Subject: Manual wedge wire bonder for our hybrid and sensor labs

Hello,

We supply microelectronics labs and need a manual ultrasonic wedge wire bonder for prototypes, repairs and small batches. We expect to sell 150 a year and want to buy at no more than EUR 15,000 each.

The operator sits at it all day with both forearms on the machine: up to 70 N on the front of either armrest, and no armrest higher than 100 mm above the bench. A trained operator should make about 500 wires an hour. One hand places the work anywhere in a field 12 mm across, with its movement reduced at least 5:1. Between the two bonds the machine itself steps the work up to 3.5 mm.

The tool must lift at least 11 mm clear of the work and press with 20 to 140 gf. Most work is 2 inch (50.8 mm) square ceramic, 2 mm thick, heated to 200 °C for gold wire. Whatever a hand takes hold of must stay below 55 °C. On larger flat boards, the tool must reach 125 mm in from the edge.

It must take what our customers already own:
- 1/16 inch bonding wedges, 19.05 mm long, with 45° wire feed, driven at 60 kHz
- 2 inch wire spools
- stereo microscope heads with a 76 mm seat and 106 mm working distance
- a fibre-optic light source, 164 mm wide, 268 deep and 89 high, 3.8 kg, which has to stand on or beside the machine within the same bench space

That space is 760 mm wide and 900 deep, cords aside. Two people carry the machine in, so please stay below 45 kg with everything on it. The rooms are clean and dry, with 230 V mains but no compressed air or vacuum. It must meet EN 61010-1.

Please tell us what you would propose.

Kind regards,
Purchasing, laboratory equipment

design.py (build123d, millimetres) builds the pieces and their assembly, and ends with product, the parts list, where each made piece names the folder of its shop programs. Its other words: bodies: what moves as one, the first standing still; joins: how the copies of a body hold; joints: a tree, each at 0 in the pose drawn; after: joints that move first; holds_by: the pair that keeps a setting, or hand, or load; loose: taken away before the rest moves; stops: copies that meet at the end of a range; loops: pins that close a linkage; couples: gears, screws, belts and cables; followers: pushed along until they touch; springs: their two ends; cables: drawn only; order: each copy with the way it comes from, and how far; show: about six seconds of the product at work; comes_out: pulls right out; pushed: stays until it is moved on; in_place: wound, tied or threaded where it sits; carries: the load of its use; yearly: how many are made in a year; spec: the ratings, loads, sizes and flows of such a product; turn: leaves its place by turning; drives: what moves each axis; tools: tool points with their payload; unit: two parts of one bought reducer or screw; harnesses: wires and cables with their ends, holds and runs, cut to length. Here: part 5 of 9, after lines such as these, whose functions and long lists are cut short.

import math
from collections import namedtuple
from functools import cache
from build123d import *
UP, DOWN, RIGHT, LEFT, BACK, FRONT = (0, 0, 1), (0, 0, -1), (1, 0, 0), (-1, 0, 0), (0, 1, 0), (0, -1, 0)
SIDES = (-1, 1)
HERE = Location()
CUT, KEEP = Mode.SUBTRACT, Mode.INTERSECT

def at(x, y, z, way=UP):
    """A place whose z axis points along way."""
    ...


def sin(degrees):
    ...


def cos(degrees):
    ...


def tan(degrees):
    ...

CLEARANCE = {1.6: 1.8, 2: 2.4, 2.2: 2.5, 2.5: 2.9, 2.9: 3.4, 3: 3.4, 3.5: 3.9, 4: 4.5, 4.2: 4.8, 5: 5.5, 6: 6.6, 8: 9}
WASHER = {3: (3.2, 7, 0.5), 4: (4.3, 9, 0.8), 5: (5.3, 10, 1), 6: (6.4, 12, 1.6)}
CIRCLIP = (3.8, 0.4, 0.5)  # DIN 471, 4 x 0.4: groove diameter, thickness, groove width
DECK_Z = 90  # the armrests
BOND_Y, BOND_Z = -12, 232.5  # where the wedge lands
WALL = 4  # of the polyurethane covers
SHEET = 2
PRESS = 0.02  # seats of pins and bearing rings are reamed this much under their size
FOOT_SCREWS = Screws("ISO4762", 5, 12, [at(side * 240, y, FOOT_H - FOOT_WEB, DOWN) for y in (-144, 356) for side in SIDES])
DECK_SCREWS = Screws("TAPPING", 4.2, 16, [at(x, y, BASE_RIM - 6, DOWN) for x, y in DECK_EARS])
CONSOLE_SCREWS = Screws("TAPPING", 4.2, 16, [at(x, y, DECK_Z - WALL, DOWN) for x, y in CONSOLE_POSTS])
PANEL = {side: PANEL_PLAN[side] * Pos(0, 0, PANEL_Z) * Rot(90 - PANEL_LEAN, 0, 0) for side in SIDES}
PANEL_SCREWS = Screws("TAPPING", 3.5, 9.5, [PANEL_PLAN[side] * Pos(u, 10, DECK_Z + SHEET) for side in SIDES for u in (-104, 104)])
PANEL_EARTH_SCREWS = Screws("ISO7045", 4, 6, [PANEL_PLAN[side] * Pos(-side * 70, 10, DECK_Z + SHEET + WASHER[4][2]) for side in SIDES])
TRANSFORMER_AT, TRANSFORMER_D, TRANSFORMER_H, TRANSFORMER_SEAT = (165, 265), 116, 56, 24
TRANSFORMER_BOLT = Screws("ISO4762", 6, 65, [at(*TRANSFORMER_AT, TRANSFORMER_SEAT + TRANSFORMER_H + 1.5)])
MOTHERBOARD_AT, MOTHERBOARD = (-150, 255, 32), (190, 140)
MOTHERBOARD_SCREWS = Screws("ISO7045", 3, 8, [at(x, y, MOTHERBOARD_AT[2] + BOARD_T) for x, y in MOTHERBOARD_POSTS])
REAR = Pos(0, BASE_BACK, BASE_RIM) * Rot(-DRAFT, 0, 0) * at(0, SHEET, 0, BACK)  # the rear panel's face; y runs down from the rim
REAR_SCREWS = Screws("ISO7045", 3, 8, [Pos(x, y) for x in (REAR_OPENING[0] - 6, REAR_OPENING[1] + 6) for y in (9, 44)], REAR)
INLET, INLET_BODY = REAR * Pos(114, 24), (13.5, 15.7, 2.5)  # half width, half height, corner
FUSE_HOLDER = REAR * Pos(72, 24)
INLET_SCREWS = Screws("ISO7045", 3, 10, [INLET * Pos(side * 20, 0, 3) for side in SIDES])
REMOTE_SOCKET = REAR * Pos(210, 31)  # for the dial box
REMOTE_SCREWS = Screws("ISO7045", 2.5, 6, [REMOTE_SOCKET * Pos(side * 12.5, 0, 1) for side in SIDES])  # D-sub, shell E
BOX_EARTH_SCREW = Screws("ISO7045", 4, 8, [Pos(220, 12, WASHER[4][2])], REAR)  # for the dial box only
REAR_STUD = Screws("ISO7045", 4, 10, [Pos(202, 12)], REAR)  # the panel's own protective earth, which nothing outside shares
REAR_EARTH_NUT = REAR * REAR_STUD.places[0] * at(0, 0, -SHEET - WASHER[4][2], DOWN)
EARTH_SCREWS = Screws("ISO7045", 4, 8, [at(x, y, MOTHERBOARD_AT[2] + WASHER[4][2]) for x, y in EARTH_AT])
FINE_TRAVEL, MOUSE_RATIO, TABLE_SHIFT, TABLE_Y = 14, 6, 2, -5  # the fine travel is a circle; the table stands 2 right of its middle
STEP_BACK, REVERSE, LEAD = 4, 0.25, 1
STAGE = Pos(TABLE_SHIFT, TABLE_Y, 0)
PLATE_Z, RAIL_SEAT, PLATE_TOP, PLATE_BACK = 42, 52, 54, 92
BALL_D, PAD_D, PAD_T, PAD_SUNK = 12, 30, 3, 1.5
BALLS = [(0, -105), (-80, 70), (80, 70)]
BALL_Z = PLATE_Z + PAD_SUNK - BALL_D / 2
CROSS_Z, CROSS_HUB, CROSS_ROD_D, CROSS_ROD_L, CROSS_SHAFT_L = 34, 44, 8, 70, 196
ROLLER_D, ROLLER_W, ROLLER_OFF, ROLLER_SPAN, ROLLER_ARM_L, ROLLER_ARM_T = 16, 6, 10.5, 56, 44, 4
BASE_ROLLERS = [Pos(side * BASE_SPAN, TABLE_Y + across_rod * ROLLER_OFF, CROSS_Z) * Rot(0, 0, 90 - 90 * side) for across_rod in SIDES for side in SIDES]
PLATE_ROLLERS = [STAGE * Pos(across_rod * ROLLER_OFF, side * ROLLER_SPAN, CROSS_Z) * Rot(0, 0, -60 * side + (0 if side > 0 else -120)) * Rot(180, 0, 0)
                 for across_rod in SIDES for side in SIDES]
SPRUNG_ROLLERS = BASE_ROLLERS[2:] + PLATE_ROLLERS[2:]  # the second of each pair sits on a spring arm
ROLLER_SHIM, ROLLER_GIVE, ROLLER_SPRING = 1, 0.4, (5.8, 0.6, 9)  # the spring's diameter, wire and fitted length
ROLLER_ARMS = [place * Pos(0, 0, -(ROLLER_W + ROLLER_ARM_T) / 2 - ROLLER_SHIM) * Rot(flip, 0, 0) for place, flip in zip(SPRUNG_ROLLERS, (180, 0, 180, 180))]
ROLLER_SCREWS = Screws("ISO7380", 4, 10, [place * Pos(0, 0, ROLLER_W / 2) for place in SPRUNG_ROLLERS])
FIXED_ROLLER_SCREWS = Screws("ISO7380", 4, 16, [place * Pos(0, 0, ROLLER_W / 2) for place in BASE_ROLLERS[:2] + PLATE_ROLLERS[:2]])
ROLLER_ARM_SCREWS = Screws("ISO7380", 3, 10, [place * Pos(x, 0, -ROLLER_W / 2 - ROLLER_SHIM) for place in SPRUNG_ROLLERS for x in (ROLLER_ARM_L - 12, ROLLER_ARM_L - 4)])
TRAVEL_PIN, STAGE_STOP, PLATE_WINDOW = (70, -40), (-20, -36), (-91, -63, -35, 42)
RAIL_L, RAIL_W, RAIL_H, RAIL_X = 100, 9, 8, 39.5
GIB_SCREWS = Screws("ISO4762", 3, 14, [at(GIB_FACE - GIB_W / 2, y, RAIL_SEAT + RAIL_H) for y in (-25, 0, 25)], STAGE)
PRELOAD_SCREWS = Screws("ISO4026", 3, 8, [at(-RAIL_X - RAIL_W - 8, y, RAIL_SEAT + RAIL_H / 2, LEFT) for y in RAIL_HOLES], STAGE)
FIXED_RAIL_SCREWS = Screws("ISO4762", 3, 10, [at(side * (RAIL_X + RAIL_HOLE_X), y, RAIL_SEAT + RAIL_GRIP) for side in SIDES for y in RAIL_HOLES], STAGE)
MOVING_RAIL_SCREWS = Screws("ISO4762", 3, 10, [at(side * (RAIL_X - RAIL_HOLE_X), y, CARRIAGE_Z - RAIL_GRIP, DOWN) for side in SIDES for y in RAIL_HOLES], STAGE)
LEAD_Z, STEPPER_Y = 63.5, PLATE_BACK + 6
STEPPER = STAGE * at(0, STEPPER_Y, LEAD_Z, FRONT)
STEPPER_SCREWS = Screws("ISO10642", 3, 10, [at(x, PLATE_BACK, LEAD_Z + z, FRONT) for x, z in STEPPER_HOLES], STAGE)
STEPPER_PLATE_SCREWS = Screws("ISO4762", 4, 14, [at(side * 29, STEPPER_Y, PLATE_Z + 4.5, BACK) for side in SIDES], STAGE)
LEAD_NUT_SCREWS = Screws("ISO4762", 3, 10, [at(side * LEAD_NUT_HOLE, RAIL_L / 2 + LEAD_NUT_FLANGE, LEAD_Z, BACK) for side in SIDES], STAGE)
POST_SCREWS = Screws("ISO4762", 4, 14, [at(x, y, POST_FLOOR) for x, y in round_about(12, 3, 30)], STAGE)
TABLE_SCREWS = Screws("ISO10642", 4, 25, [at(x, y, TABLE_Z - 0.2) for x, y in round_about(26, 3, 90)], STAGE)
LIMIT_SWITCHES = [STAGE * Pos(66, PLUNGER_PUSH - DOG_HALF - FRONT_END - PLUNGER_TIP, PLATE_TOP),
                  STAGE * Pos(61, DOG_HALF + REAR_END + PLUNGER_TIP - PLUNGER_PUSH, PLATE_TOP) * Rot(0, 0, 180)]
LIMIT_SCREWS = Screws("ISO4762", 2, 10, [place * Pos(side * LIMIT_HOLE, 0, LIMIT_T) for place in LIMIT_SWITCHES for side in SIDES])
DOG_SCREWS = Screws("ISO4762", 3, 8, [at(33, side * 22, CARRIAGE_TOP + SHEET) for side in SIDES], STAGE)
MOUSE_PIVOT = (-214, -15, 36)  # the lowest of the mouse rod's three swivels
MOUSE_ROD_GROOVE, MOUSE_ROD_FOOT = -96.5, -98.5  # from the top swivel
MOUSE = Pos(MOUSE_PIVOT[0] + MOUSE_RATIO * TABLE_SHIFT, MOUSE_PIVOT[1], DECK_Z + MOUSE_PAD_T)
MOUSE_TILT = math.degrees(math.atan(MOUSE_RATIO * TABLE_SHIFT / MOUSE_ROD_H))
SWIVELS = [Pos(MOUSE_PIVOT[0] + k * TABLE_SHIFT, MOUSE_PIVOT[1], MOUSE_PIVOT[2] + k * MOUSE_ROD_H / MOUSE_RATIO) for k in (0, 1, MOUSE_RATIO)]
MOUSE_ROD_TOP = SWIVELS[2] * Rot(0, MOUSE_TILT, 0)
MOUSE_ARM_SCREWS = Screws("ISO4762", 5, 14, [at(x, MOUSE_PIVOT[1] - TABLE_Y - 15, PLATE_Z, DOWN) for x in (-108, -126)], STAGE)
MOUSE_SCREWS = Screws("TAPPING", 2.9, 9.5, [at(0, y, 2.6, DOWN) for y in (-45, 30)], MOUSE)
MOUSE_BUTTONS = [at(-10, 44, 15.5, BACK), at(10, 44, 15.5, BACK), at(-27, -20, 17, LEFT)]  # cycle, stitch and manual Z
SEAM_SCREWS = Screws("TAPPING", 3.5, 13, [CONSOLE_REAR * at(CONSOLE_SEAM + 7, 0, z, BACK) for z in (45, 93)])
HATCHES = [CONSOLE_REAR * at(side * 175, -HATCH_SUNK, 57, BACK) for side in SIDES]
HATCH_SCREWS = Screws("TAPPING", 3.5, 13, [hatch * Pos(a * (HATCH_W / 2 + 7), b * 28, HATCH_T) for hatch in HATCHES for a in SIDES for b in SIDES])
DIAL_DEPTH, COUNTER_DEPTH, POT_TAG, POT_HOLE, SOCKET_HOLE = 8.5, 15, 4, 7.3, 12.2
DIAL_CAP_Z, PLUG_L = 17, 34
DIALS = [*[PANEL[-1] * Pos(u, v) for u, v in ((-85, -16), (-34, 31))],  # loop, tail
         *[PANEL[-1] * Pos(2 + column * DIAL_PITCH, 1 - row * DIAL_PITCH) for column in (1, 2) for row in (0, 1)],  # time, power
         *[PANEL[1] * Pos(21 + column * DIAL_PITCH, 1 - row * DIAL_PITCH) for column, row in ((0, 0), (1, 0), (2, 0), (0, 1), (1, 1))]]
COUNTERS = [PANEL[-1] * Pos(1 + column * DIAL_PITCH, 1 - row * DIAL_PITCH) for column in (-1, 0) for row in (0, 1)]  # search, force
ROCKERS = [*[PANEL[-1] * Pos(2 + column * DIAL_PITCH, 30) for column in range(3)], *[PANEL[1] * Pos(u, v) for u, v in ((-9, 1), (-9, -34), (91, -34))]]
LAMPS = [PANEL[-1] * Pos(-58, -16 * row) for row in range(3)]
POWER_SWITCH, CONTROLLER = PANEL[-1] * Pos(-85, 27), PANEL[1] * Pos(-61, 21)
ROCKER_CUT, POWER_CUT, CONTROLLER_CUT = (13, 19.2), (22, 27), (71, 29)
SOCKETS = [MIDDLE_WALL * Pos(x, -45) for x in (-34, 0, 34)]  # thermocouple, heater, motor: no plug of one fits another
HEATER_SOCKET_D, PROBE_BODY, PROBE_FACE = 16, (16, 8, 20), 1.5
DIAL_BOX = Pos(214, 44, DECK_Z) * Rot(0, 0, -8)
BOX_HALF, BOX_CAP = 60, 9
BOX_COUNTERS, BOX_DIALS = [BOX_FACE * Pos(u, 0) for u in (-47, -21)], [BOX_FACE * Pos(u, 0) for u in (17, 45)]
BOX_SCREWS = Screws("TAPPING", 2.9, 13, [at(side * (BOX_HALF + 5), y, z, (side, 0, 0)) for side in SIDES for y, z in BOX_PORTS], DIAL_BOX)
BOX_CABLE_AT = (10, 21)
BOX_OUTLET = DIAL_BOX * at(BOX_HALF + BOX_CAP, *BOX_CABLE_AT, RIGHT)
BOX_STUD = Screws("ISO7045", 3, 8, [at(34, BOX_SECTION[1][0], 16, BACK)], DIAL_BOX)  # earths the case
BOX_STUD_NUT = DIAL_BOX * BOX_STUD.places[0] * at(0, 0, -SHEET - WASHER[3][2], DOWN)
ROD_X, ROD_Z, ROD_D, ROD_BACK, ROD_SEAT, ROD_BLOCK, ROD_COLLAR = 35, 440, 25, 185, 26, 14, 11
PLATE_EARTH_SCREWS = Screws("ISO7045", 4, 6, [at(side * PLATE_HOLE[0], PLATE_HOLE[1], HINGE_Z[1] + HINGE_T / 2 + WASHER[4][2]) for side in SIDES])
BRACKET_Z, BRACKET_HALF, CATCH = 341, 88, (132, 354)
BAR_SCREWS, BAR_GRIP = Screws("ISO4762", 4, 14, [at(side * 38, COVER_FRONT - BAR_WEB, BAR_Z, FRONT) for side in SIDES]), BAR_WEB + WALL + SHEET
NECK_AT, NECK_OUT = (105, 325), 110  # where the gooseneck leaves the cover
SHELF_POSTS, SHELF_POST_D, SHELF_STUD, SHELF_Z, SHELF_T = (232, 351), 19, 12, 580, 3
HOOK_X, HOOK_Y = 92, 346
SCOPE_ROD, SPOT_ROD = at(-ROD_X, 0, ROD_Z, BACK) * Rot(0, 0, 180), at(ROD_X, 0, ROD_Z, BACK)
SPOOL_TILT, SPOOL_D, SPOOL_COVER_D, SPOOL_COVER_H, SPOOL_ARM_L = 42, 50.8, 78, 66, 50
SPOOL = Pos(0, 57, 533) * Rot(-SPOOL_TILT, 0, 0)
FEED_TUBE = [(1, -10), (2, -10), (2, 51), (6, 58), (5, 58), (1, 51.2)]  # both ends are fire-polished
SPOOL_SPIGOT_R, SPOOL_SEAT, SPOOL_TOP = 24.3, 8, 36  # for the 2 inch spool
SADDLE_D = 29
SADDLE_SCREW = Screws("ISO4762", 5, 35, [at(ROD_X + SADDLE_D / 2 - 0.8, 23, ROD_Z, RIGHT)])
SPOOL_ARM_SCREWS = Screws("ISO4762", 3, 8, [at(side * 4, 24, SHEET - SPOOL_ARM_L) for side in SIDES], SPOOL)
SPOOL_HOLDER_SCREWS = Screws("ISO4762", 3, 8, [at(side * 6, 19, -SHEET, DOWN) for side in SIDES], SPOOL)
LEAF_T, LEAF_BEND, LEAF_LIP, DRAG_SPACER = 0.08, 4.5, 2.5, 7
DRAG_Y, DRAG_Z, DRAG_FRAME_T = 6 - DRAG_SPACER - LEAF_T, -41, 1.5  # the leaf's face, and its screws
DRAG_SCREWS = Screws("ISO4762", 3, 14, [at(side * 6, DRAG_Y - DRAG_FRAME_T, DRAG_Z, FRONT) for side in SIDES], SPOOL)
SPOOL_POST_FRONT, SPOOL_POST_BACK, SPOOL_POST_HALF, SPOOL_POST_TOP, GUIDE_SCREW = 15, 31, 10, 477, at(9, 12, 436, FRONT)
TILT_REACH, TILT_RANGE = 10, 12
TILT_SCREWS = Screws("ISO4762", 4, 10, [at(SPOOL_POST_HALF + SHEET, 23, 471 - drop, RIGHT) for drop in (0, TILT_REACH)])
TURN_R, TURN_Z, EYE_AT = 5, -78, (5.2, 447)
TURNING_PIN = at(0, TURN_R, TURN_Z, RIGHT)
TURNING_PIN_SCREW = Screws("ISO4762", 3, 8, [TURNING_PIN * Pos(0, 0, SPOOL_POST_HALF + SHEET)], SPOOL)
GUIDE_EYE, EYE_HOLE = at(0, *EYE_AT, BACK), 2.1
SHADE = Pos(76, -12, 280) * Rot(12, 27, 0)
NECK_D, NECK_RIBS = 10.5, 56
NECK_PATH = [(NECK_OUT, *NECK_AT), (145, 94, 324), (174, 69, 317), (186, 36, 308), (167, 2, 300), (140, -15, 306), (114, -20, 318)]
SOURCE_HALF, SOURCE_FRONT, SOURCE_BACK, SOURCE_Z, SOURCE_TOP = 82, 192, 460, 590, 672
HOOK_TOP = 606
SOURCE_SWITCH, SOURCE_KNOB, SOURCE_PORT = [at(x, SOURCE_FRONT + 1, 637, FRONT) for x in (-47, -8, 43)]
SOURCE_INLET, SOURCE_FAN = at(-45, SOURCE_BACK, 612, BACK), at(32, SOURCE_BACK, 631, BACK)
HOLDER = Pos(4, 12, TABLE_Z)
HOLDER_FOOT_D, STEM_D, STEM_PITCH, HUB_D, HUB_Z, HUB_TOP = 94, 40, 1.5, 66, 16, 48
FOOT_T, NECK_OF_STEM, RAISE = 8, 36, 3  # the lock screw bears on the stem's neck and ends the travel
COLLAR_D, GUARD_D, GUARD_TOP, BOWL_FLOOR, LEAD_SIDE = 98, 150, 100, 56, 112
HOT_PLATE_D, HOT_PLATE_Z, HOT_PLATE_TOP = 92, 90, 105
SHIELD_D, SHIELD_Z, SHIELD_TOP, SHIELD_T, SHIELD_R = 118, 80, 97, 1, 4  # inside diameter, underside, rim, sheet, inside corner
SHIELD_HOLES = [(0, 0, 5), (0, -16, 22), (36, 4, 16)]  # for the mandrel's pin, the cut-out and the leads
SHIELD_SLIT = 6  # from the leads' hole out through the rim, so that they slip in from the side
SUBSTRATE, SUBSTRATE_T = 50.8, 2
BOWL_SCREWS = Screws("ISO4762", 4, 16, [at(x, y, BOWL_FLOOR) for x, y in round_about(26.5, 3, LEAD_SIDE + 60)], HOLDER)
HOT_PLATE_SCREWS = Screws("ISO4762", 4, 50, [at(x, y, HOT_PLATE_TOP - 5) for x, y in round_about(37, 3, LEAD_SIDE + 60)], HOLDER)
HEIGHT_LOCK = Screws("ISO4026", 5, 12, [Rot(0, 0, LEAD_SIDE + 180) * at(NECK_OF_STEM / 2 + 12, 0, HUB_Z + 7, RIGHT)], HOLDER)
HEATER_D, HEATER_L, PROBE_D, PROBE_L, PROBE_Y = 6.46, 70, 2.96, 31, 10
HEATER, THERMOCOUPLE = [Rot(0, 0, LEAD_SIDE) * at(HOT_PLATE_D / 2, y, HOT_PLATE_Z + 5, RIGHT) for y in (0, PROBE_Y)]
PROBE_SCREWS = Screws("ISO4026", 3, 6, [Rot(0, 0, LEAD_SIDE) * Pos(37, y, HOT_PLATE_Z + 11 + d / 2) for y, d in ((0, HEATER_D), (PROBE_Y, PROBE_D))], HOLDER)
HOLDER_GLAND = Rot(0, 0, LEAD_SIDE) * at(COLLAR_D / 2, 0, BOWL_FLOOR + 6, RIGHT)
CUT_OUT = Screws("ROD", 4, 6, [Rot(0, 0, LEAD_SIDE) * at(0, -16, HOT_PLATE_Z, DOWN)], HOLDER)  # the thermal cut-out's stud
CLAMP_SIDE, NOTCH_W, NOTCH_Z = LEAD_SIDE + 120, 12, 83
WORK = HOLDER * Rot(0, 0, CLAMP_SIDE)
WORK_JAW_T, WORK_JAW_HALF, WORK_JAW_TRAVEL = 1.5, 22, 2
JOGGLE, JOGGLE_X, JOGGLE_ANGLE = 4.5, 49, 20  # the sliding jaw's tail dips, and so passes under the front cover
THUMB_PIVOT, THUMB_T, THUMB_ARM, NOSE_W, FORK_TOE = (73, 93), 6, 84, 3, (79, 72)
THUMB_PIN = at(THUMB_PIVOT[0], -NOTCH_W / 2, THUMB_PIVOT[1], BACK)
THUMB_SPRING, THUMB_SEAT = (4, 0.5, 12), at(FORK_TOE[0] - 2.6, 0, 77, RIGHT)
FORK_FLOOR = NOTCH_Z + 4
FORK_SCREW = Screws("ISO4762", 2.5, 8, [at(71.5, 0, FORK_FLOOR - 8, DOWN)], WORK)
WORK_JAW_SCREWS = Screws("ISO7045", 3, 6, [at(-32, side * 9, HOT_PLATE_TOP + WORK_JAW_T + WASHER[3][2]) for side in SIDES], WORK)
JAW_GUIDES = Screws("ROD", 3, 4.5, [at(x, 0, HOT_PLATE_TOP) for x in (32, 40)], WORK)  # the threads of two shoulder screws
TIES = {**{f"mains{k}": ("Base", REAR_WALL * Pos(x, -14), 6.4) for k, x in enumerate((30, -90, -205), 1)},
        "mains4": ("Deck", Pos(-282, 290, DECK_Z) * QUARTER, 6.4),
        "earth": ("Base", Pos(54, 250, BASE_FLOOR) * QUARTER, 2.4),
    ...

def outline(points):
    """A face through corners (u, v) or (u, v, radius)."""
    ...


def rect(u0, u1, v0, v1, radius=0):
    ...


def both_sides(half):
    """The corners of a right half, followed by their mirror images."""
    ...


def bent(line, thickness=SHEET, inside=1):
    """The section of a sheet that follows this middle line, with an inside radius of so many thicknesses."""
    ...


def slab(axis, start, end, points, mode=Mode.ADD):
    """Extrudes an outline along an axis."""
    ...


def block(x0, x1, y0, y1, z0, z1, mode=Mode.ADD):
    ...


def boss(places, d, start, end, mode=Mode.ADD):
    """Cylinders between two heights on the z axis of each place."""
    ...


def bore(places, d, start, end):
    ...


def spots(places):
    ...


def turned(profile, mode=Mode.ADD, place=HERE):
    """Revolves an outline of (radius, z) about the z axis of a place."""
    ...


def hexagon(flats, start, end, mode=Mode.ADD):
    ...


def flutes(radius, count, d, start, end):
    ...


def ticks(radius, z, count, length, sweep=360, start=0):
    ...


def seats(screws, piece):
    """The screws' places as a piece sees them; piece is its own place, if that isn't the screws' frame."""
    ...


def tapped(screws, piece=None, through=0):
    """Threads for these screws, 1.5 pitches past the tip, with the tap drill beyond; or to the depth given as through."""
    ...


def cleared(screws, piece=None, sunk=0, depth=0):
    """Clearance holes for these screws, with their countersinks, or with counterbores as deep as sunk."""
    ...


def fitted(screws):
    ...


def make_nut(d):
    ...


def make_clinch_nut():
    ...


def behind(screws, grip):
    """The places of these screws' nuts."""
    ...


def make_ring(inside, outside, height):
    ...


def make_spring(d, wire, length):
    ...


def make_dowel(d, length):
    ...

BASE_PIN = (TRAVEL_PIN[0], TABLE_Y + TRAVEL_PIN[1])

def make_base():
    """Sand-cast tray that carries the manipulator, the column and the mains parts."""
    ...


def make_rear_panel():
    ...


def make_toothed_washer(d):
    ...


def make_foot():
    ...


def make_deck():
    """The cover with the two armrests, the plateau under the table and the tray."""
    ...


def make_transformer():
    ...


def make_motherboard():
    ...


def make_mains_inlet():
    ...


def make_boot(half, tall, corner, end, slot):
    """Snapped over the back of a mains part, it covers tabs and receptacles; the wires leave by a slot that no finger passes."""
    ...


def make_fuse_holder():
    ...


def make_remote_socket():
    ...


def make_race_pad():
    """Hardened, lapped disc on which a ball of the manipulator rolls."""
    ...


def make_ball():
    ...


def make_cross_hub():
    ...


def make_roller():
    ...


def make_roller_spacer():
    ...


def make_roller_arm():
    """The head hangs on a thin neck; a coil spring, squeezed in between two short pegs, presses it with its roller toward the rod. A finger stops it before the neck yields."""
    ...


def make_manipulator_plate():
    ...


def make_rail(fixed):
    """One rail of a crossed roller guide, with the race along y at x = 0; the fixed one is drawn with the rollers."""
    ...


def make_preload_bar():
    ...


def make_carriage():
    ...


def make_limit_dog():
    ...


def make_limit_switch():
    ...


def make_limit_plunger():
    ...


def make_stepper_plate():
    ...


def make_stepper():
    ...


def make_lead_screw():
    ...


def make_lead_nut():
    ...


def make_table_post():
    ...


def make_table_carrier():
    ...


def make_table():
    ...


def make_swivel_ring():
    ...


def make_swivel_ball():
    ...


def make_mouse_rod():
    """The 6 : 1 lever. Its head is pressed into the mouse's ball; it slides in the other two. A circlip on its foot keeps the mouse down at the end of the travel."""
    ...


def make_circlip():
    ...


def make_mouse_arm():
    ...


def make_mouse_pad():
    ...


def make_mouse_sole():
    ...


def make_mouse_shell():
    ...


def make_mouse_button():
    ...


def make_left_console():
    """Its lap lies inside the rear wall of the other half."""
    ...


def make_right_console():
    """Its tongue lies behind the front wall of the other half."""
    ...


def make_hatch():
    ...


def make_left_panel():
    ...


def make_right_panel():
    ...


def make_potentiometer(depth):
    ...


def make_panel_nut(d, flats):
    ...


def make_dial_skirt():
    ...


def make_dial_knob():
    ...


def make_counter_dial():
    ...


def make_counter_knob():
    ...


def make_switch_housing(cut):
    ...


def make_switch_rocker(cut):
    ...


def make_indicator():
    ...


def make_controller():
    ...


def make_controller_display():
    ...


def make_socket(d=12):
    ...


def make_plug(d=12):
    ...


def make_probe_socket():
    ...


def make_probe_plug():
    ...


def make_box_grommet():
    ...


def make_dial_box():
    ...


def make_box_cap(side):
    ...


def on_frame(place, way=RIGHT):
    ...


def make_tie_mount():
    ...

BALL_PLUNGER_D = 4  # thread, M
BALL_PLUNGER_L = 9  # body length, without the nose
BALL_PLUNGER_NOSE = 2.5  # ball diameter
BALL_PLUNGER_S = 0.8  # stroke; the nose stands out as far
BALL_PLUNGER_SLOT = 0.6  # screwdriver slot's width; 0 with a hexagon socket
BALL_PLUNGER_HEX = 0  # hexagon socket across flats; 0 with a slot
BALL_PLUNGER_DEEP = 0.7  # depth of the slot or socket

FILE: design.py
def make_ball_plunger_body():
    r = BALL_PLUNGER_NOSE / 2
    lip = 0.12 * r
    mouth = math.sqrt(r * r - max(0, r - BALL_PLUNGER_S - lip) ** 2) + 0.02
    with BuildPart() as body:
        with Locations((0, 0, -BALL_PLUNGER_L / 2)):
            Cylinder(BALL_PLUNGER_D / 2, BALL_PLUNGER_L)
        chamfer(body.edges().filter_by(GeomType.CIRCLE), 0.08 * BALL_PLUNGER_D)
        with Locations((0, 0, -lip / 2)):
            Cylinder(mouth, lip, mode=Mode.SUBTRACT)  # rolled in, keeps the ball
        with Locations((0, 0, -lip - 0.3 * BALL_PLUNGER_L)):
            Cylinder(r + 0.05, 0.6 * BALL_PLUNGER_L, mode=Mode.SUBTRACT)  # room for the spring
        if BALL_PLUNGER_SLOT:
            with Locations((0, 0, BALL_PLUNGER_DEEP / 2 - BALL_PLUNGER_L)):
                Box(2 * BALL_PLUNGER_D, BALL_PLUNGER_SLOT, BALL_PLUNGER_DEEP, mode=Mode.SUBTRACT)
        else:
            with BuildSketch(Plane.XY.offset(-BALL_PLUNGER_L)):
                RegularPolygon(BALL_PLUNGER_HEX / 2, 6, major_radius=False)
            extrude(amount=BALL_PLUNGER_DEEP, mode=Mode.SUBTRACT)
    return body.part


def make_ball_plunger_ball():
    with BuildPart() as ball:
        with Locations((0, 0, BALL_PLUNGER_S - BALL_PLUNGER_NOSE / 2)):
            Sphere(BALL_PLUNGER_NOSE / 2)
    return ball.part


@cache
def make_thumb_screw(d, length, head):
    with BuildPart() as screw:
        turned([(0, 0), (d / 2, 0), (d / 2, length), (head / 4 + 0.5, length), (head / 4 + 0.5, length + head / 6), (head / 2, length + head / 6, 0.8),
                (head / 2, length + 0.6 * head, 0.8), (0, length + 0.6 * head)])
    return screw.part


# ======== Large spool

def make_saddle():
    with BuildPart() as saddle:
        turned(rect(ROD_D / 2 + 0.03, SADDLE_D / 2, SPOOL_POST_FRONT, SPOOL_POST_BACK))
        cleared(SADDLE_SCREW, SPOT_ROD, sunk=2)
    return saddle.part


def make_spool_post():
    with BuildPart() as post:
        slab("X", -SPOOL_POST_HALF, SPOOL_POST_HALF, [(SPOOL_POST_FRONT, ROD_Z - 12), (SPOOL_POST_BACK, ROD_Z - 12), (SPOOL_POST_BACK, SPOOL_POST_TOP),
                                                      (SPOOL_POST_FRONT + 4, SPOOL_POST_TOP), (SPOOL_POST_FRONT, SPOOL_POST_TOP - 4)])
        block(0, 24, SPOOL_POST_FRONT, SPOOL_POST_BACK, ROD_Z - 12, ROD_Z + 12)
        bore(SPOT_ROD, SADDLE_D, 0, 50)
        tapped(SADDLE_SCREW)
        tapped(TILT_SCREWS)
        bore(GUIDE_SCREW, 4, 0, -9)
    return post.part


def make_tilt_plate():
    """Turns on its upper screw; the lower one, in a slot, locks the spool's tilt."""
    pivot, z = seats(TILT_SCREWS, SPOOL)[0], -SPOOL_ARM_L - SHEET / 2
    foot = [(SPOOL_POST_BACK, 471, 3), (SPOOL_POST_BACK, 455, 2), (SPOOL_POST_FRONT, 455, 2), (SPOOL_POST_FRONT, 465, 2)]
    ear = [(TURN_R, TURN_Z - 6, 4), (0, TURN_Z - 2.5, 4), (0, TURN_Z + 4, 4), (8, TURN_Z + 10, 2)]
    with BuildPart() as plate:
        slab("Y", -5, 40, bent([(-SPOOL_POST_HALF, z), (SPOOL_POST_HALF + SHEET / 2, z), (SPOOL_POST_HALF + SHEET / 2, -90)]))
        slab("X", -20, 20, [(8, z - 7), (8, 0), (31, 0), (31, z - 5, 1), *[(*tuple((SPOOL.inverse() * Pos(0, u, v)).position)[1:], r) for u, v, r in foot], *ear], KEEP)
        bore(pivot, CLEARANCE[TILT_SCREWS.d], 0, -SHEET)
        with BuildSketch(Plane(pivot)):
            with BuildLine(mode=Mode.PRIVATE):
                swing = CenterArc((0, 0), TILT_REACH, 270 - TILT_RANGE, 2 * TILT_RANGE)
            SlotArc(swing, CLEARANCE[TILT_SCREWS.d])
        extrude(amount=-SHEET, mode=CUT)
        cleared(SPOOL_ARM_SCREWS)
        cleared(TURNING_PIN_SCREW)
    return plate.part


def make_turning_pin():
    """The wire turns downward in its polished groove."""
    rim = TURN_R + 1
    with BuildPart() as pin:
        turned([(0, -6), (rim, -6, 0.8), (rim, -4), (TURN_R - 0.15, 0, 3), (rim, 4), (rim, SPOOL_POST_HALF), (0, SPOOL_POST_HALF)])
        tapped(TURNING_PIN_SCREW, SPOOL * TURNING_PIN)
    return pin.part


def make_guide_eye():
    with BuildPart() as eye:
        with Locations(Rot(90, 0, 0)):
            Torus(2.2, 1.2)
        boss(HERE, 2, 2.2, SPOOL_POST_FRONT - EYE_AT[0])
    return eye.part


def make_wire_guide():
    with BuildPart() as guide:
        slab("Y", GUIDE_SCREW.position.Y, SPOOL_POST_FRONT, [(-4, 452, 1), (18, 452, 1), (18, 427, 1), (0, 427, 2), (-3, 403, 1), (-38, 403, 1), (-38, 410, 1), (-11, 410, 2)])
        bore(GUIDE_SCREW, CLEARANCE[4], 0, -4)
        bore(GUIDE_EYE, EYE_HOLE, 0, SPOOL_POST_FRONT)
    return guide.part


def make_spool_arm():
    with BuildPart() as arm:
        slab("X", -13, 13, bent([(34, -SHEET / 2), (7, -SHEET / 2), (7, SHEET / 2 - SPOOL_ARM_L), (35, SHEET / 2 - SPOOL_ARM_L)]))
        cleared(SPOOL_ARM_SCREWS)
        cleared(SPOOL_HOLDER_SCREWS)
        cleared(DRAG_SCREWS)
    return arm.part


def make_drag_plate():
    with BuildPart() as plate:
        slab("X", -12, 12, [(0, DRAG_Z + 4, 2), (6, DRAG_Z + 4), (6, DRAG_Z + 28), (0, DRAG_Z + 28, 2)])
    return plate.part


def make_drag_leaf():
    """Keeps the wire taut with about 1 gf. It is bent toward the glass plate, which lifts its tip by 0.5; its lip curls away and leads the wire in."""
    y, knee, tip = DRAG_Y + LEAF_T / 2, DRAG_Z + 5, DRAG_Z + 24
    nip = y + (tip - knee) * tan(LEAF_BEND)
    with BuildPart() as leaf:
        slab("X", -10, 10, bent([(y, DRAG_Z - 4), (y, knee), (nip, tip), (nip - 1, tip + LEAF_LIP)], LEAF_T, 25))
        slab("Y", -3, 3, both_sides([(10, DRAG_Z - 4, 3), (10, knee + 5, 3), (4.5, tip - 2, 3), (4.5, tip + 2 * LEAF_LIP)]), KEEP)
        cleared(DRAG_SCREWS)
    return leaf.part


def make_drag_frame():
    """Clamps the leaf's root; its prongs guard the glass feed tube."""
    with BuildPart() as frame:
        slab("Y", DRAG_Y - DRAG_FRAME_T, DRAG_Y, both_sides([(10, DRAG_Z - 6, 2), (10, DRAG_Z + 5, 5), (16, -14, 5), (16, -2, 2), (8, -2, 2), (3, -28, 2)]))
        cleared(DRAG_SCREWS)
    return frame.part


def make_spool_holder():
    rim = SPOOL_COVER_D / 2
    with BuildPart() as holder:
        turned([(2.05, 0), (rim, 0, 1), (rim, 3), (rim - 2.2, 3), (rim - 2.2, 14), (rim - 5, 14), (rim - 5, SPOOL_SEAT),
                (SPOOL_SPIGOT_R, SPOOL_SEAT), (SPOOL_SPIGOT_R, 30, 1), (2.05, 30)])
        tapped(SPOOL_HOLDER_SCREWS)
    return holder.part


def make_spool():
    inside, flange, low, high = SPOOL_SPIGOT_R + 0.1, 28.5, SPOOL_SEAT, SPOOL_TOP
    with BuildPart() as spool:
        turned([(inside, low), (flange, low), (flange, low + 1), (SPOOL_D / 2, low + 1), (SPOOL_D / 2, high - 1), (flange, high - 1), (flange, high), (inside, high)])
    return spool.part


def make_spool_cap():
    """The wire runs off over its polished rim."""
    with BuildPart() as cap:
        turned([(2.05, 32), (SPOOL_SPIGOT_R, 32), (SPOOL_SPIGOT_R, SPOOL_TOP), (32, SPOOL_TOP, 1.4), (32, SPOOL_TOP + 3, 1.4), (2.05, 41)])
    return cap.part


def make_feed_tube():
    with BuildPart() as tube:
        turned(FEED_TUBE)
    return tube.part


@cache
def make_o_ring():
    with BuildPart() as ring:
        Torus(2.65, 0.75)
    return ring.part


def make_spool_cover():
    rim = SPOOL_COVER_D / 2
    with BuildPart() as cover:
        turned([(rim - 2, 3), (rim, 3), (rim, SPOOL_COVER_H, 9), (0, SPOOL_COVER_H), (0, SPOOL_COVER_H - 2), (rim - 2, SPOOL_COVER_H - 2, 7)])
    return cover.part


# ======== Work lamp and light source

@cache
def make_gooseneck():
    with BuildPart() as neck:
        with BuildLine() as path:
            Spline(*NECK_PATH, tangents=[RIGHT, (-cos(25), -0.1, sin(25))])
        with BuildSketch(Plane(NECK_PATH[0], z_dir=RIGHT)):
            Circle(NECK_D / 2)
        sweep(path=path.line)
        boss([Location(Plane(path.line @ (k / NECK_RIBS), z_dir=path.line % (k / NECK_RIBS))) for k in range(2, NECK_RIBS - 2)], NECK_D + 1, -1.4, 1.4)
        turned([(0, 80), (4, 80), (4, BRACKET_HALF + 1), (6.5, BRACKET_HALF + 1), (6.5, NECK_PATH[0][0] + 1), (0, NECK_PATH[0][0] + 1)], place=on_frame(NECK_AT))
        turned(shade_section(1), CUT, SHADE)
    return neck.part


def shade_section(inset):
    return [(0, -inset), (38.5 - inset, -inset), (37 - inset, 18, 25 - inset), (22.5 - inset, 38 - inset, 10), (22 - inset, 82 - inset, 20 - inset), (0, 82 - inset)]


def make_shade():
    with BuildPart() as shade:
        turned(shade_section(0))
        turned(shade_section(1), CUT)
        add(SHADE.inverse() * make_gooseneck(), mode=CUT)
        turned([(0, 80), (3, 80), (3, 83.5, 1.2), (0, 83.5)])
    return shade.part


def make_lamp_bulb():
    with BuildPart() as bulb:
        turned([(0, 14), (17.5, 14), (17.5, 18), (8, 36, 10), (8, 50), (11, 50), (11, 72), (3, 74), (3, 80), (0, 80)])
    return bulb.part


def make_light_source():
    with BuildPart() as case:
        slab("Y", SOURCE_FRONT, SOURCE_BACK, rect(-SOURCE_HALF, SOURCE_HALF, SOURCE_Z, SOURCE_TOP, 8))
        slab("Y", SOURCE_FRONT, SOURCE_FRONT + 3, rect(1.5 - SOURCE_HALF, SOURCE_HALF - 1.5, SOURCE_Z + 1.5, SOURCE_TOP - 1.5, 6.5), CUT)
        boss([Pos(side * 66, y) for side in SIDES for y in (SOURCE_FRONT + 30, SOURCE_BACK - 30)], 16, SHELF_Z + SHELF_T, SOURCE_Z)
        with Locations(*[(side * SOURCE_HALF, y, 611 + 5 * k) for side in SIDES for y in (388, 412) for k in range(10)]):
            Box(3, 18, 2.2, mode=CUT)
        for radius in range(8, 30, 5):  # the fan's grille
            turned(rect(radius, radius + 3, -1.5, 0), CUT, SOURCE_FAN)
        extrude(SOURCE_INLET * outline(both_sides([(7, -8), (12, -3), (12, 8)])), 17, FRONT, mode=CUT)  # IEC 60320 C14
        with Locations(*[SOURCE_INLET * Pos(x, y, -10) for x, y in ((-7, 2), (0, -2), (7, 2))]):
            Box(2, 4, 14)
    return case.part


def make_source_face():
    with BuildPart() as face:
        slab("Y", SOURCE_FRONT + 1, SOURCE_FRONT + 3, rect(1.5 - SOURCE_HALF, SOURCE_HALF - 1.5, SOURCE_Z + 1.5, SOURCE_TOP - 1.5, 6.5))
        with Locations(SOURCE_KNOB):
            ticks(16, 0, 6, 5, 192, -10)
    return face.part


def make_source_switch():
    with BuildPart() as switch:
        slab("Z", 0, 2, rect(-11.5, 11.5, -10.5, 10.5, 1))
        slab("X", -9, 9, [(-7.5, 2), (7.5, 2), (7.5, 6), (0, 3.5), (-7.5, 3)])
    return switch.part


def make_source_knob():
    with BuildPart() as knob:
        turned([(0, 0), (11.5, 0), (10, 17, 1.5), (0, 17)])
        flutes(11.4, 16, 2, 3, 18)
    return knob.part


def make_source_port():
    with BuildPart() as port:
        turned([(0, 0), (14.5, 0), (14.5, 6), (12, 10), (7.5, 10), (7.5, 1), (0, 1)])
    return port.part


@cache
def make_eye_rod():
    with BuildPart() as rod:
        boss(HERE, 4, -48, -3)
        turned(rect(2.5, 4.5, -1, 1), place=at(0, 0, 0, RIGHT))
    return rod.part


def make_retaining_spring():
    """Hooked to both eye rods, it holds the light source on the shelf."""
    corner, foot = SOURCE_HALF + 2.2, HOOK_TOP + 8
    with BuildPart() as spring:
        with BuildLine(Plane.XZ) as path:
            FilletPolyline((-HOOK_X, foot), (1 - corner, SOURCE_TOP + 2), (corner - 1, SOURCE_TOP + 2), (HOOK_X, foot), radius=10)
        with BuildSketch(Plane(path.line @ 0, z_dir=path.line % 0)):
            Circle(1.95)
        sweep(path=path.line)
        for side in SIDES:
            turned(rect(2.6, 4, -0.7, 0.7), place=at(side * HOOK_X, 0, HOOK_TOP + 4.8, BACK))
    return spring.part


# ======== Workholder

def make_holder_foot():
    shoulder = HEIGHT_LOCK.places[0].position.Z + HEIGHT_LOCK.d / 2 + RAISE
    with BuildPart() as foot:
        turned([(0, 1), (35, 1), (35, 0), (HOLDER_FOOT_D / 2, 0, 0.8), (HOLDER_FOOT_D / 2, FOOT_T, 1.5), (NECK_OF_STEM / 2, FOOT_T), (NECK_OF_STEM / 2, shoulder),
                (STEM_D / 2, shoulder), (STEM_D / 2, 38), (STEM_D / 2 - 1, 39), (0, 39)])
    return foot.part


def make_holder_hub():
    with BuildPart() as hub:
        turned([(STEM_D / 2, HUB_Z), (HUB_D / 2, HUB_Z, 1), (HUB_D / 2, HUB_TOP), (STEM_D / 2, HUB_TOP)])
        tapped(BOWL_SCREWS)
        tapped(HEIGHT_LOCK, through=18)
    return hub.part


def make_guard_ring():
    """The knurled bowl that the hand turns and slides; it keeps the fingers off the hot plate, and behind the heat shield stays under 50 C."""
    rim, collar = GUARD_D / 2, COLLAR_D / 2
    with BuildPart() as ring:
        turned([(0, HUB_TOP), (collar, HUB_TOP, 2), (collar, 68), (rim, 76, 2), (rim, GUARD_TOP, 1.5), (rim - 6, GUARD_TOP, 1), (rim - 6, 80, 2), (collar - 5, 72, 2),
                (collar - 5, BOWL_FLOOR, 1), (0, BOWL_FLOOR)])
        with Locations(Rot(0, 0, CLAMP_SIDE) * Pos(rim - 3, 0, GUARD_TOP)):
            Box(14, NOTCH_W, 2 * (GUARD_TOP - NOTCH_Z), mode=CUT)
        cleared(FORK_SCREW, HOLDER)
        bore(seats(FORK_SCREW, HOLDER), 5, 0, 8)
        bore(HOLDER_GLAND, 8, -8, 1)
        cleared(BOWL_SCREWS)
        tapped(HOT_PLATE_SCREWS, through=55)
    return ring.part


def make_heat_shield():
    """A polished cup between the insulators; it throws the hot plate's radiation back."""
    inside, floor = SHIELD_D / 2, SHIELD_Z + SHIELD_T
    with BuildPart() as shield:
        turned([(0, SHIELD_Z), (inside + SHIELD_T, SHIELD_Z, SHIELD_R + SHIELD_T), (inside + SHIELD_T, SHIELD_TOP), (inside, SHIELD_TOP), (inside, floor, SHIELD_R), (0, floor)])
        for x, y, d in SHIELD_HOLES:
            bore(Rot(0, 0, LEAD_SIDE) * Pos(x, y), d, SHIELD_Z, floor)
        with Locations(Rot(0, 0, LEAD_SIDE) * Pos(*SHIELD_HOLES[-1][:2], SHIELD_Z)):
            Box(inside, SHIELD_SLIT, SHIELD_TOP - SHIELD_Z, align=(Align.MIN, Align.CENTER, Align.MIN), mode=CUT)
        cleared(HOT_PLATE_SCREWS)
    return shield.part


def make_hot_plate():
    with BuildPart() as plate:
        turned([(0, HOT_PLATE_Z), (HOT_PLATE_D / 2, HOT_PLATE_Z), (HOT_PLATE_D / 2, HOT_PLATE_TOP, 0.8), (0, HOT_PLATE_TOP)])
        bore(HEATER, 6.5, -HEATER_L - 2, 1)
        bore(THERMOCOUPLE, 3, -PROBE_L - 1, 1)
        cleared(HOT_PLATE_SCREWS, sunk=6)
        tapped(WORK_JAW_SCREWS, HOLDER)
        tapped(JAW_GUIDES, HOLDER)
        tapped(CUT_OUT)
        bore(PROBE_SCREWS.places, PROBE_SCREWS.d, 4, -7.5)
    return plate.part


def jaw_plan(*tail):
    """From the face that bears on the substrate to the tail, whose corners are (half width, x, radius)."""
    face = SUBSTRATE / 2
    return [(x, y, r) for y, x, r in both_sides([(WORK_JAW_HALF, face, 1), (WORK_JAW_HALF, face + 8, 2), *tail])]


def make_work_jaw():
    """Set to the size of the work, and screwed down."""
    with BuildPart() as jaw:
        slab("Z", 0, WORK_JAW_T, jaw_plan((14, 36, 2), (14, 45, 2)))
        with BuildSketch(), Locations(*[(4 - x, y) for x, y, _ in spots(WORK_JAW_SCREWS.places)]):
            SlotCenterToCenter(10, CLEARANCE[WORK_JAW_SCREWS.d])
        extrude(amount=WORK_JAW_T, mode=CUT)
    return jaw.part


def make_sliding_jaw():
    (first, _, _), (second, _, _) = spots(JAW_GUIDES.places)
    nose, z = THUMB_PIVOT[0], WORK_JAW_T / 2
    with BuildPart() as jaw:
        slab("Y", -WORK_JAW_HALF, WORK_JAW_HALF, bent([(0, z), (JOGGLE_X, z), (JOGGLE_X + JOGGLE / tan(JOGGLE_ANGLE), z - JOGGLE), (nose + 5, z - JOGGLE)], WORK_JAW_T))
        slab("Z", -JOGGLE, WORK_JAW_T, jaw_plan((5.5, 38, 4), (5.5, nose + 5, 2)), KEEP)
        with BuildSketch(), Locations(((first - WORK_JAW_TRAVEL + second + 1) / 2, 0)):
            SlotCenterToCenter(second + 1 - first + WORK_JAW_TRAVEL, 4.1)
        extrude(amount=WORK_JAW_T, mode=CUT)
        block(nose - NOSE_W / 2 - 0.05, nose + NOSE_W / 2 + 0.4, -THUMB_T / 2 - 0.2, THUMB_T / 2 + 0.2, -JOGGLE, 0, CUT)
    return jaw.part


@cache
def make_shoulder_screw():
    with BuildPart() as screw:
        turned([(0, -JAW_GUIDES.length), (1.5, -JAW_GUIDES.length), (1.5, 0), (2, 0), (2, 1.6), (3.5, 1.6), (3.5, 3.4, 0.5), (0, 3.4)])  # DIN 923
        block(-4, 4, -0.4, 0.4, 2.5, 4, CUT)
    return screw.part


def make_clamp_fork():
    (toe_x, toe_z), heel, half = FORK_TOE, GUARD_D / 2 + 0.2, NOTCH_W / 2 - 0.05
    with BuildPart() as fork:
        slab("Y", -half, half, [(67, NOTCH_Z), (heel, NOTCH_Z), (heel, toe_z), FORK_TOE, (toe_x, GUARD_TOP - 2, 2), (67, GUARD_TOP - 2, 2)])
        block(60, toe_x, -THUMB_T / 2 - 0.1, THUMB_T / 2 + 0.1, FORK_FLOOR, GUARD_TOP, CUT)
        bore(THUMB_PIN, 3 - PRESS, 0, NOTCH_W)
        bore(THUMB_SEAT, THUMB_SPRING[0] + 0.2, 0, THUMB_SPRING[2])
        tapped(FORK_SCREW, through=9)
    return fork.part


def make_thumb_lever():
    """Its nose stands in the sliding jaw, and its spring presses that on the work; the thumb frees it."""
    (x, z), top = THUMB_PIVOT, HOT_PLATE_TOP - JOGGLE + (WORK_JAW_T + NOSE_W) / 2
    inner, outer = x - NOSE_W / 2, x + NOSE_W / 2
    with BuildPart() as lever:
        slab("Y", -THUMB_T / 2, THUMB_T / 2,
             [(inner, top, 1.4), (inner, z + 5, 3), (x - 4, z + 1.5, 3), (x - 4, z - 3.5, 3), (THUMB_ARM, z - 3.5, 3), (THUMB_ARM, 63, 2), (THUMB_ARM + 8, 63, 3),
              (THUMB_ARM + 6, 76, 20), (THUMB_ARM + 6, z + 3, 8), (outer, z + 3, 3), (outer, top, 1.4)])
        bore(THUMB_PIN, 3.1, 0, NOTCH_W)
        bore(THUMB_SEAT, THUMB_SPRING[0] + 0.5, 0, THUMB_SPRING[2])
    return lever.part


def make_substrate():
    half = SUBSTRATE / 2
    with BuildPart() as substrate:
        block(-half, half, -half, half, HOT_PLATE_TOP, HOT_PLATE_TOP + SUBSTRATE_T)
        for y, size in ((-0.5, 3), (STEP_BACK, 2)):  # the chip and its lead
            with Locations((WORK.inverse() * Pos(0, BOND_Y + y, BOND_Z)).position):
                Box(size, size, 1, align=(Align.CENTER, Align.CENTER, Align.MAX))
    return substrate.part


def make_cut_out():
    with BuildPart() as switch:
        turned([(0, -CUT_OUT.length), (CUT_OUT.d / 2, -CUT_OUT.length), (CUT_OUT.d / 2, 0), (8, 0), (8, 11, 1), (0, 11)])
        hexagon(17, 0, 3)
        for side in SIDES:
            block(-2.4, 2.4, side * 5 - 0.4, side * 5 + 0.4, 11, 16)
    return switch.part


def make_lead_boot():
    with BuildPart() as boot:
        turned([(1.75, -8), (3.6, -8), (4.8, -5.3), (4, -5.3), (4, 0), (5.5, 0), (5.5, 5), (2.8, 20), (1.75, 20)])
    return boot.part


if __name__ == "__main__":
    assembly = Compound(children=[
        make_base(),  # Base-1
        *[Pos(*tuple(place.position)[:2]) * make_foot() for place in FOOT_SCREWS.places],  # Foot
        *fitted(FOOT_SCREWS),  # Foot screw
        make_deck(),  # Deck-1
        *fitted(DECK_SCREWS),  # Deck screw
        Pos(*TRANSFORMER_AT, TRANSFORMER_SEAT) * make_transformer(),  # Transformer-1
        *fitted(TRANSFORMER_BOLT),  # Transformer bolt
        Pos(*MOTHERBOARD_AT) * make_motherboard(),  # Motherboard-1
        *fitted(MOTHERBOARD_SCREWS),  # Motherboard screw
        REAR * make_rear_panel(),  # Rear panel-1
        *fitted(REAR_SCREWS),  # Rear panel screw
        INLET * make_mains_inlet(),  # Mains inlet-1
        INLET * make_boot(*INLET_BODY, -43, (-10, 10, -9.5, -0.5)),  # Inlet boot-1
        *fitted(INLET_SCREWS),  # Inlet screw
        *[place * make_nut(3) for place in behind(INLET_SCREWS, 3 + SHEET)],  # Inlet nut
        FUSE_HOLDER * make_fuse_holder(),  # Heater fuse holder-1
        FUSE_HOLDER * Pos(0, 0, -SHEET - 2) * make_panel_nut(12, 14),  # Fuse holder nut-1
        REMOTE_SOCKET * make_remote_socket(),  # Remote socket-1
        *fitted(REMOTE_SCREWS),  # Remote socket screw
        *[place * Pos(0, 0, -WASHER[4][2]) * make_toothed_washer(4) for place in EARTH_SCREWS.places + PANEL_EARTH_SCREWS.places + seats(BOX_EARTH_SCREW, HERE) + PLATE_EARTH_SCREWS.places + [REAR_EARTH_NUT]],  # Earth washer
        *fitted(EARTH_SCREWS),  # Earth screw
        *fitted(PANEL_EARTH_SCREWS),  # Panel earth screw
        *[place * make_clinch_nut() for place in behind(PANEL_EARTH_SCREWS, WASHER[4][2] + SHEET) + behind(BAR_SCREWS, BAR_GRIP) + behind(BOX_EARTH_SCREW, WASHER[4][2] + SHEET)],  # Clinch nut
        *fitted(BOX_EARTH_SCREW),  # Box earth screw
        *fitted(REAR_STUD),  # Rear earth stud
        REAR_EARTH_NUT * make_nut(4),  # Rear earth nut-1
        *[place * make_tie_mount() for _, place, _ in TIES.values()],  # Tie mount
        *[Pos(x, TABLE_Y + y, BALL_Z - BALL_D / 2 - PAD_T) * make_race_pad() for x, y in BALLS],  # Race pad
        *[STAGE * Pos(x, y, BALL_Z + BALL_D / 2) * make_race_pad() for x, y in BALLS],  # Race pad
        *[Pos(x + TABLE_SHIFT / 2, TABLE_Y + y, BALL_Z) * make_ball() for x, y in BALLS],  # Ball
        Pos(*BASE_PIN, PLATE_TOP - 32) * make_dowel(6, 30),  # Travel pin-1
        STAGE * Pos(0, 0, CROSS_Z) * make_cross_hub(),  # Cross hub-1
        *[STAGE * at(0, 0, CROSS_Z, way) * Pos(0, 0, 8) * make_dowel(CROSS_ROD_D, CROSS_ROD_L) for way in (FRONT, BACK)],  # Cross rod
        STAGE * at(-CROSS_SHAFT_L / 2, 0, CROSS_Z, RIGHT) * make_dowel(CROSS_ROD_D, CROSS_SHAFT_L),  # Cross shaft-1
        *[place * make_roller() for place in BASE_ROLLERS + PLATE_ROLLERS],  # Guide roller
        *[place * Pos(0, 0, CROSS_Z - PLATE_Z) * make_roller_spacer() for place in BASE_ROLLERS[:2] + PLATE_ROLLERS[:2]],  # Roller spacer
        *[place * make_roller_arm() for place in ROLLER_ARMS],  # Roller arm
        *[place * at(0, 5, 0, BACK) * make_spring(*ROLLER_SPRING) for place in ROLLER_ARMS],  # Roller spring
        *[place * Pos(0, 0, -ROLLER_W / 2 - ROLLER_SHIM) * make_ring(4.1, 7, ROLLER_SHIM) for place in SPRUNG_ROLLERS],  # Roller shim
        *fitted(FIXED_ROLLER_SCREWS),  # Fixed roller screw
        *fitted(ROLLER_SCREWS),  # Roller screw

        *fitted(ROLLER_ARM_SCREWS),  # Roller arm screw
        STAGE * make_manipulator_plate(),  # Manipulator plate-1
        *[STAGE * Pos(side * RAIL_X, 0, RAIL_SEAT + RAIL_H / 2) * Rot(0, 0, 90 - 90 * side) * make_rail(True) for side in SIDES],  # Fixed rail
        *[STAGE * Pos(side * RAIL_X, 0, RAIL_SEAT + RAIL_H / 2) * Rot(0, 180, 90 - 90 * side) * make_rail(False) for side in SIDES],  # Moving rail
        *fitted(FIXED_RAIL_SCREWS),  # Fixed rail screw
        *fitted(MOVING_RAIL_SCREWS),  # Moving rail screw
        STAGE * make_preload_bar(),  # Preload bar-1
        *fitted(GIB_SCREWS),  # Preload bar screw
        *fitted(PRELOAD_SCREWS),  # Rail preload screw
        STAGE * make_carriage(),  # Carriage-1
        STAGE * make_limit_dog(),  # Limit dog-1
        *fitted(DOG_SCREWS),  # Dog screw
        STAGE * Pos(*STAGE_STOP, PLATE_Z + 1) * make_dowel(4, 14),  # Stage stop-1
        *[place * make_limit_switch() for place in LIMIT_SWITCHES],  # Limit switch
        *[place * make_limit_plunger() for place in LIMIT_SWITCHES],  # Limit plunger
        *fitted(LIMIT_SCREWS),  # Limit switch screw
        STAGE * make_stepper_plate(),  # Stepper plate-1
        *fitted(STEPPER_PLATE_SCREWS),  # Stepper plate screw
        STEPPER * make_stepper(),  # Y stepper-1
        STEPPER * make_lead_screw(),  # Y lead screw-1
        STAGE * at(0, RAIL_L / 2, LEAD_Z, FRONT) * make_lead_nut(),  # Y lead nut-1
        *fitted(STEPPER_SCREWS),  # Stepper screw
        *fitted(LEAD_NUT_SCREWS),  # Lead nut screw
        STAGE * make_table_post(),  # Table post-1
        *fitted(POST_SCREWS),  # Table post screw
        STAGE * make_table_carrier(),  # Table carrier-1
        STAGE * make_table(),  # Table-1
        *fitted(TABLE_SCREWS),  # Table screw
        STAGE * make_mouse_arm(),  # Mouse arm-1
        *fitted(MOUSE_ARM_SCREWS),  # Mouse arm screw
        *[place * make_swivel_ring() for place in SWIVELS],  # Swivel ring
        *[place * Rot(0, MOUSE_TILT, 0) * make_swivel_ball() for place in SWIVELS],  # Swivel ball
        MOUSE_ROD_TOP * make_mouse_rod(),  # Mouse rod-1
        MOUSE_ROD_TOP * Pos(0, 0, MOUSE_ROD_GROOVE - CIRCLIP[2]) * make_circlip(),  # Mouse rod circlip-1
        Pos(*MOUSE_PIVOT[:2], DECK_Z) * make_mouse_pad(),  # Mouse pad-1
        MOUSE * make_mouse_sole(),  # Mouse sole-1
        MOUSE * make_mouse_shell(),  # Mouse shell-1
        *[MOUSE * place * make_mouse_button() for place in MOUSE_BUTTONS],  # Mouse button
        *fitted(MOUSE_SCREWS),  # Mouse screw
        make_left_console(),  # Left console-1
        make_right_console(),  # Right console-1
        *fitted(SEAM_SCREWS),  # Console seam screw
        *fitted(CONSOLE_SCREWS),  # Console screw
        *[place * make_hatch() for place in HATCHES],  # Hatch
        *fitted(HATCH_SCREWS),  # Hatch screw
        PANEL[-1] * make_left_panel(),  # Left panel-1
        PANEL[1] * make_right_panel(),  # Right panel-1
        *fitted(PANEL_SCREWS),  # Panel screw
        *[place * make_potentiometer(DIAL_DEPTH) for place in DIALS + BOX_DIALS],  # Potentiometer
        *[place * make_potentiometer(COUNTER_DEPTH) for place in COUNTERS + BOX_COUNTERS],  # Ten-turn potentiometer
        *[place * make_panel_nut(7, 10) for place in DIALS + BOX_DIALS + COUNTERS + BOX_COUNTERS],  # Potentiometer nut
        *[place * make_dial_skirt() for place in DIALS + BOX_DIALS],  # Dial skirt
        *[place * make_dial_knob() for place in DIALS + BOX_DIALS],  # Dial knob
        *[place * Pos(0, 0, DIAL_CAP_Z) * make_ring(0, 8.8, 2.5) for place in DIALS + BOX_DIALS],  # Dial cap
        *[place * make_counter_dial() for place in COUNTERS + BOX_COUNTERS],  # Counter dial
        *[place * make_counter_knob() for place in COUNTERS + BOX_COUNTERS],  # Counter knob
        *[place * make_switch_housing(ROCKER_CUT) for place in ROCKERS],  # Switch housing
        *[place * make_switch_rocker(ROCKER_CUT) for place in ROCKERS],  # Switch rocker
        POWER_SWITCH * make_switch_housing(POWER_CUT),  # Power switch-1
        POWER_SWITCH * make_switch_rocker(POWER_CUT),  # Power rocker-1
        POWER_SWITCH * make_boot(POWER_CUT[0] / 2 - 0.15, POWER_CUT[1] / 2 - 0.15, 0, -33, (-8.5, 8.5, -2, 9)),  # Switch boot-1
        *[place * make_indicator() for place in LAMPS],  # Indicator
        CONTROLLER * make_controller(),  # Temperature controller-1
        CONTROLLER * make_controller_display(),  # Controller display-1
        *[place * make_socket() for place in (SOCKETS[2], DIAL_BOX * at(-BOX_HALF - BOX_CAP, *BOX_CABLE_AT, LEFT))],  # Socket
        *[place * make_panel_nut(12, 14) for place in (SOCKETS[2] * Pos(0, 0, -WALL - 2.06), DIAL_BOX * at(-BOX_HALF, *BOX_CABLE_AT, RIGHT))],  # Socket nut
        DIAL_BOX * at(-BOX_HALF - BOX_CAP, *BOX_CABLE_AT, LEFT) * make_plug(),  # Plug-1
        SOCKETS[0] * make_probe_socket(),  # Thermocouple socket-1
        SOCKETS[0] * make_probe_plug(),  # Thermocouple plug-1
        SOCKETS[1] * make_socket(HEATER_SOCKET_D),  # Heater socket-1
        SOCKETS[1] * Pos(0, 0, -WALL - 2.06) * make_panel_nut(HEATER_SOCKET_D, 19),  # Heater socket nut-1
        SOCKETS[1] * make_plug(HEATER_SOCKET_D),  # Heater plug-1
        DIAL_BOX * make_dial_box(),  # Dial box-1
        DIAL_BOX * make_box_cap(-1),  # Left box cap-1
        DIAL_BOX * make_box_cap(1),  # Right box cap-1
        *fitted(BOX_SCREWS),  # Box screw
        BOX_OUTLET * make_box_grommet(),  # Box grommet-1
        *fitted(BOX_STUD),  # Box earth stud
        BOX_STUD_NUT * make_nut(3),  # Box earth nut-1
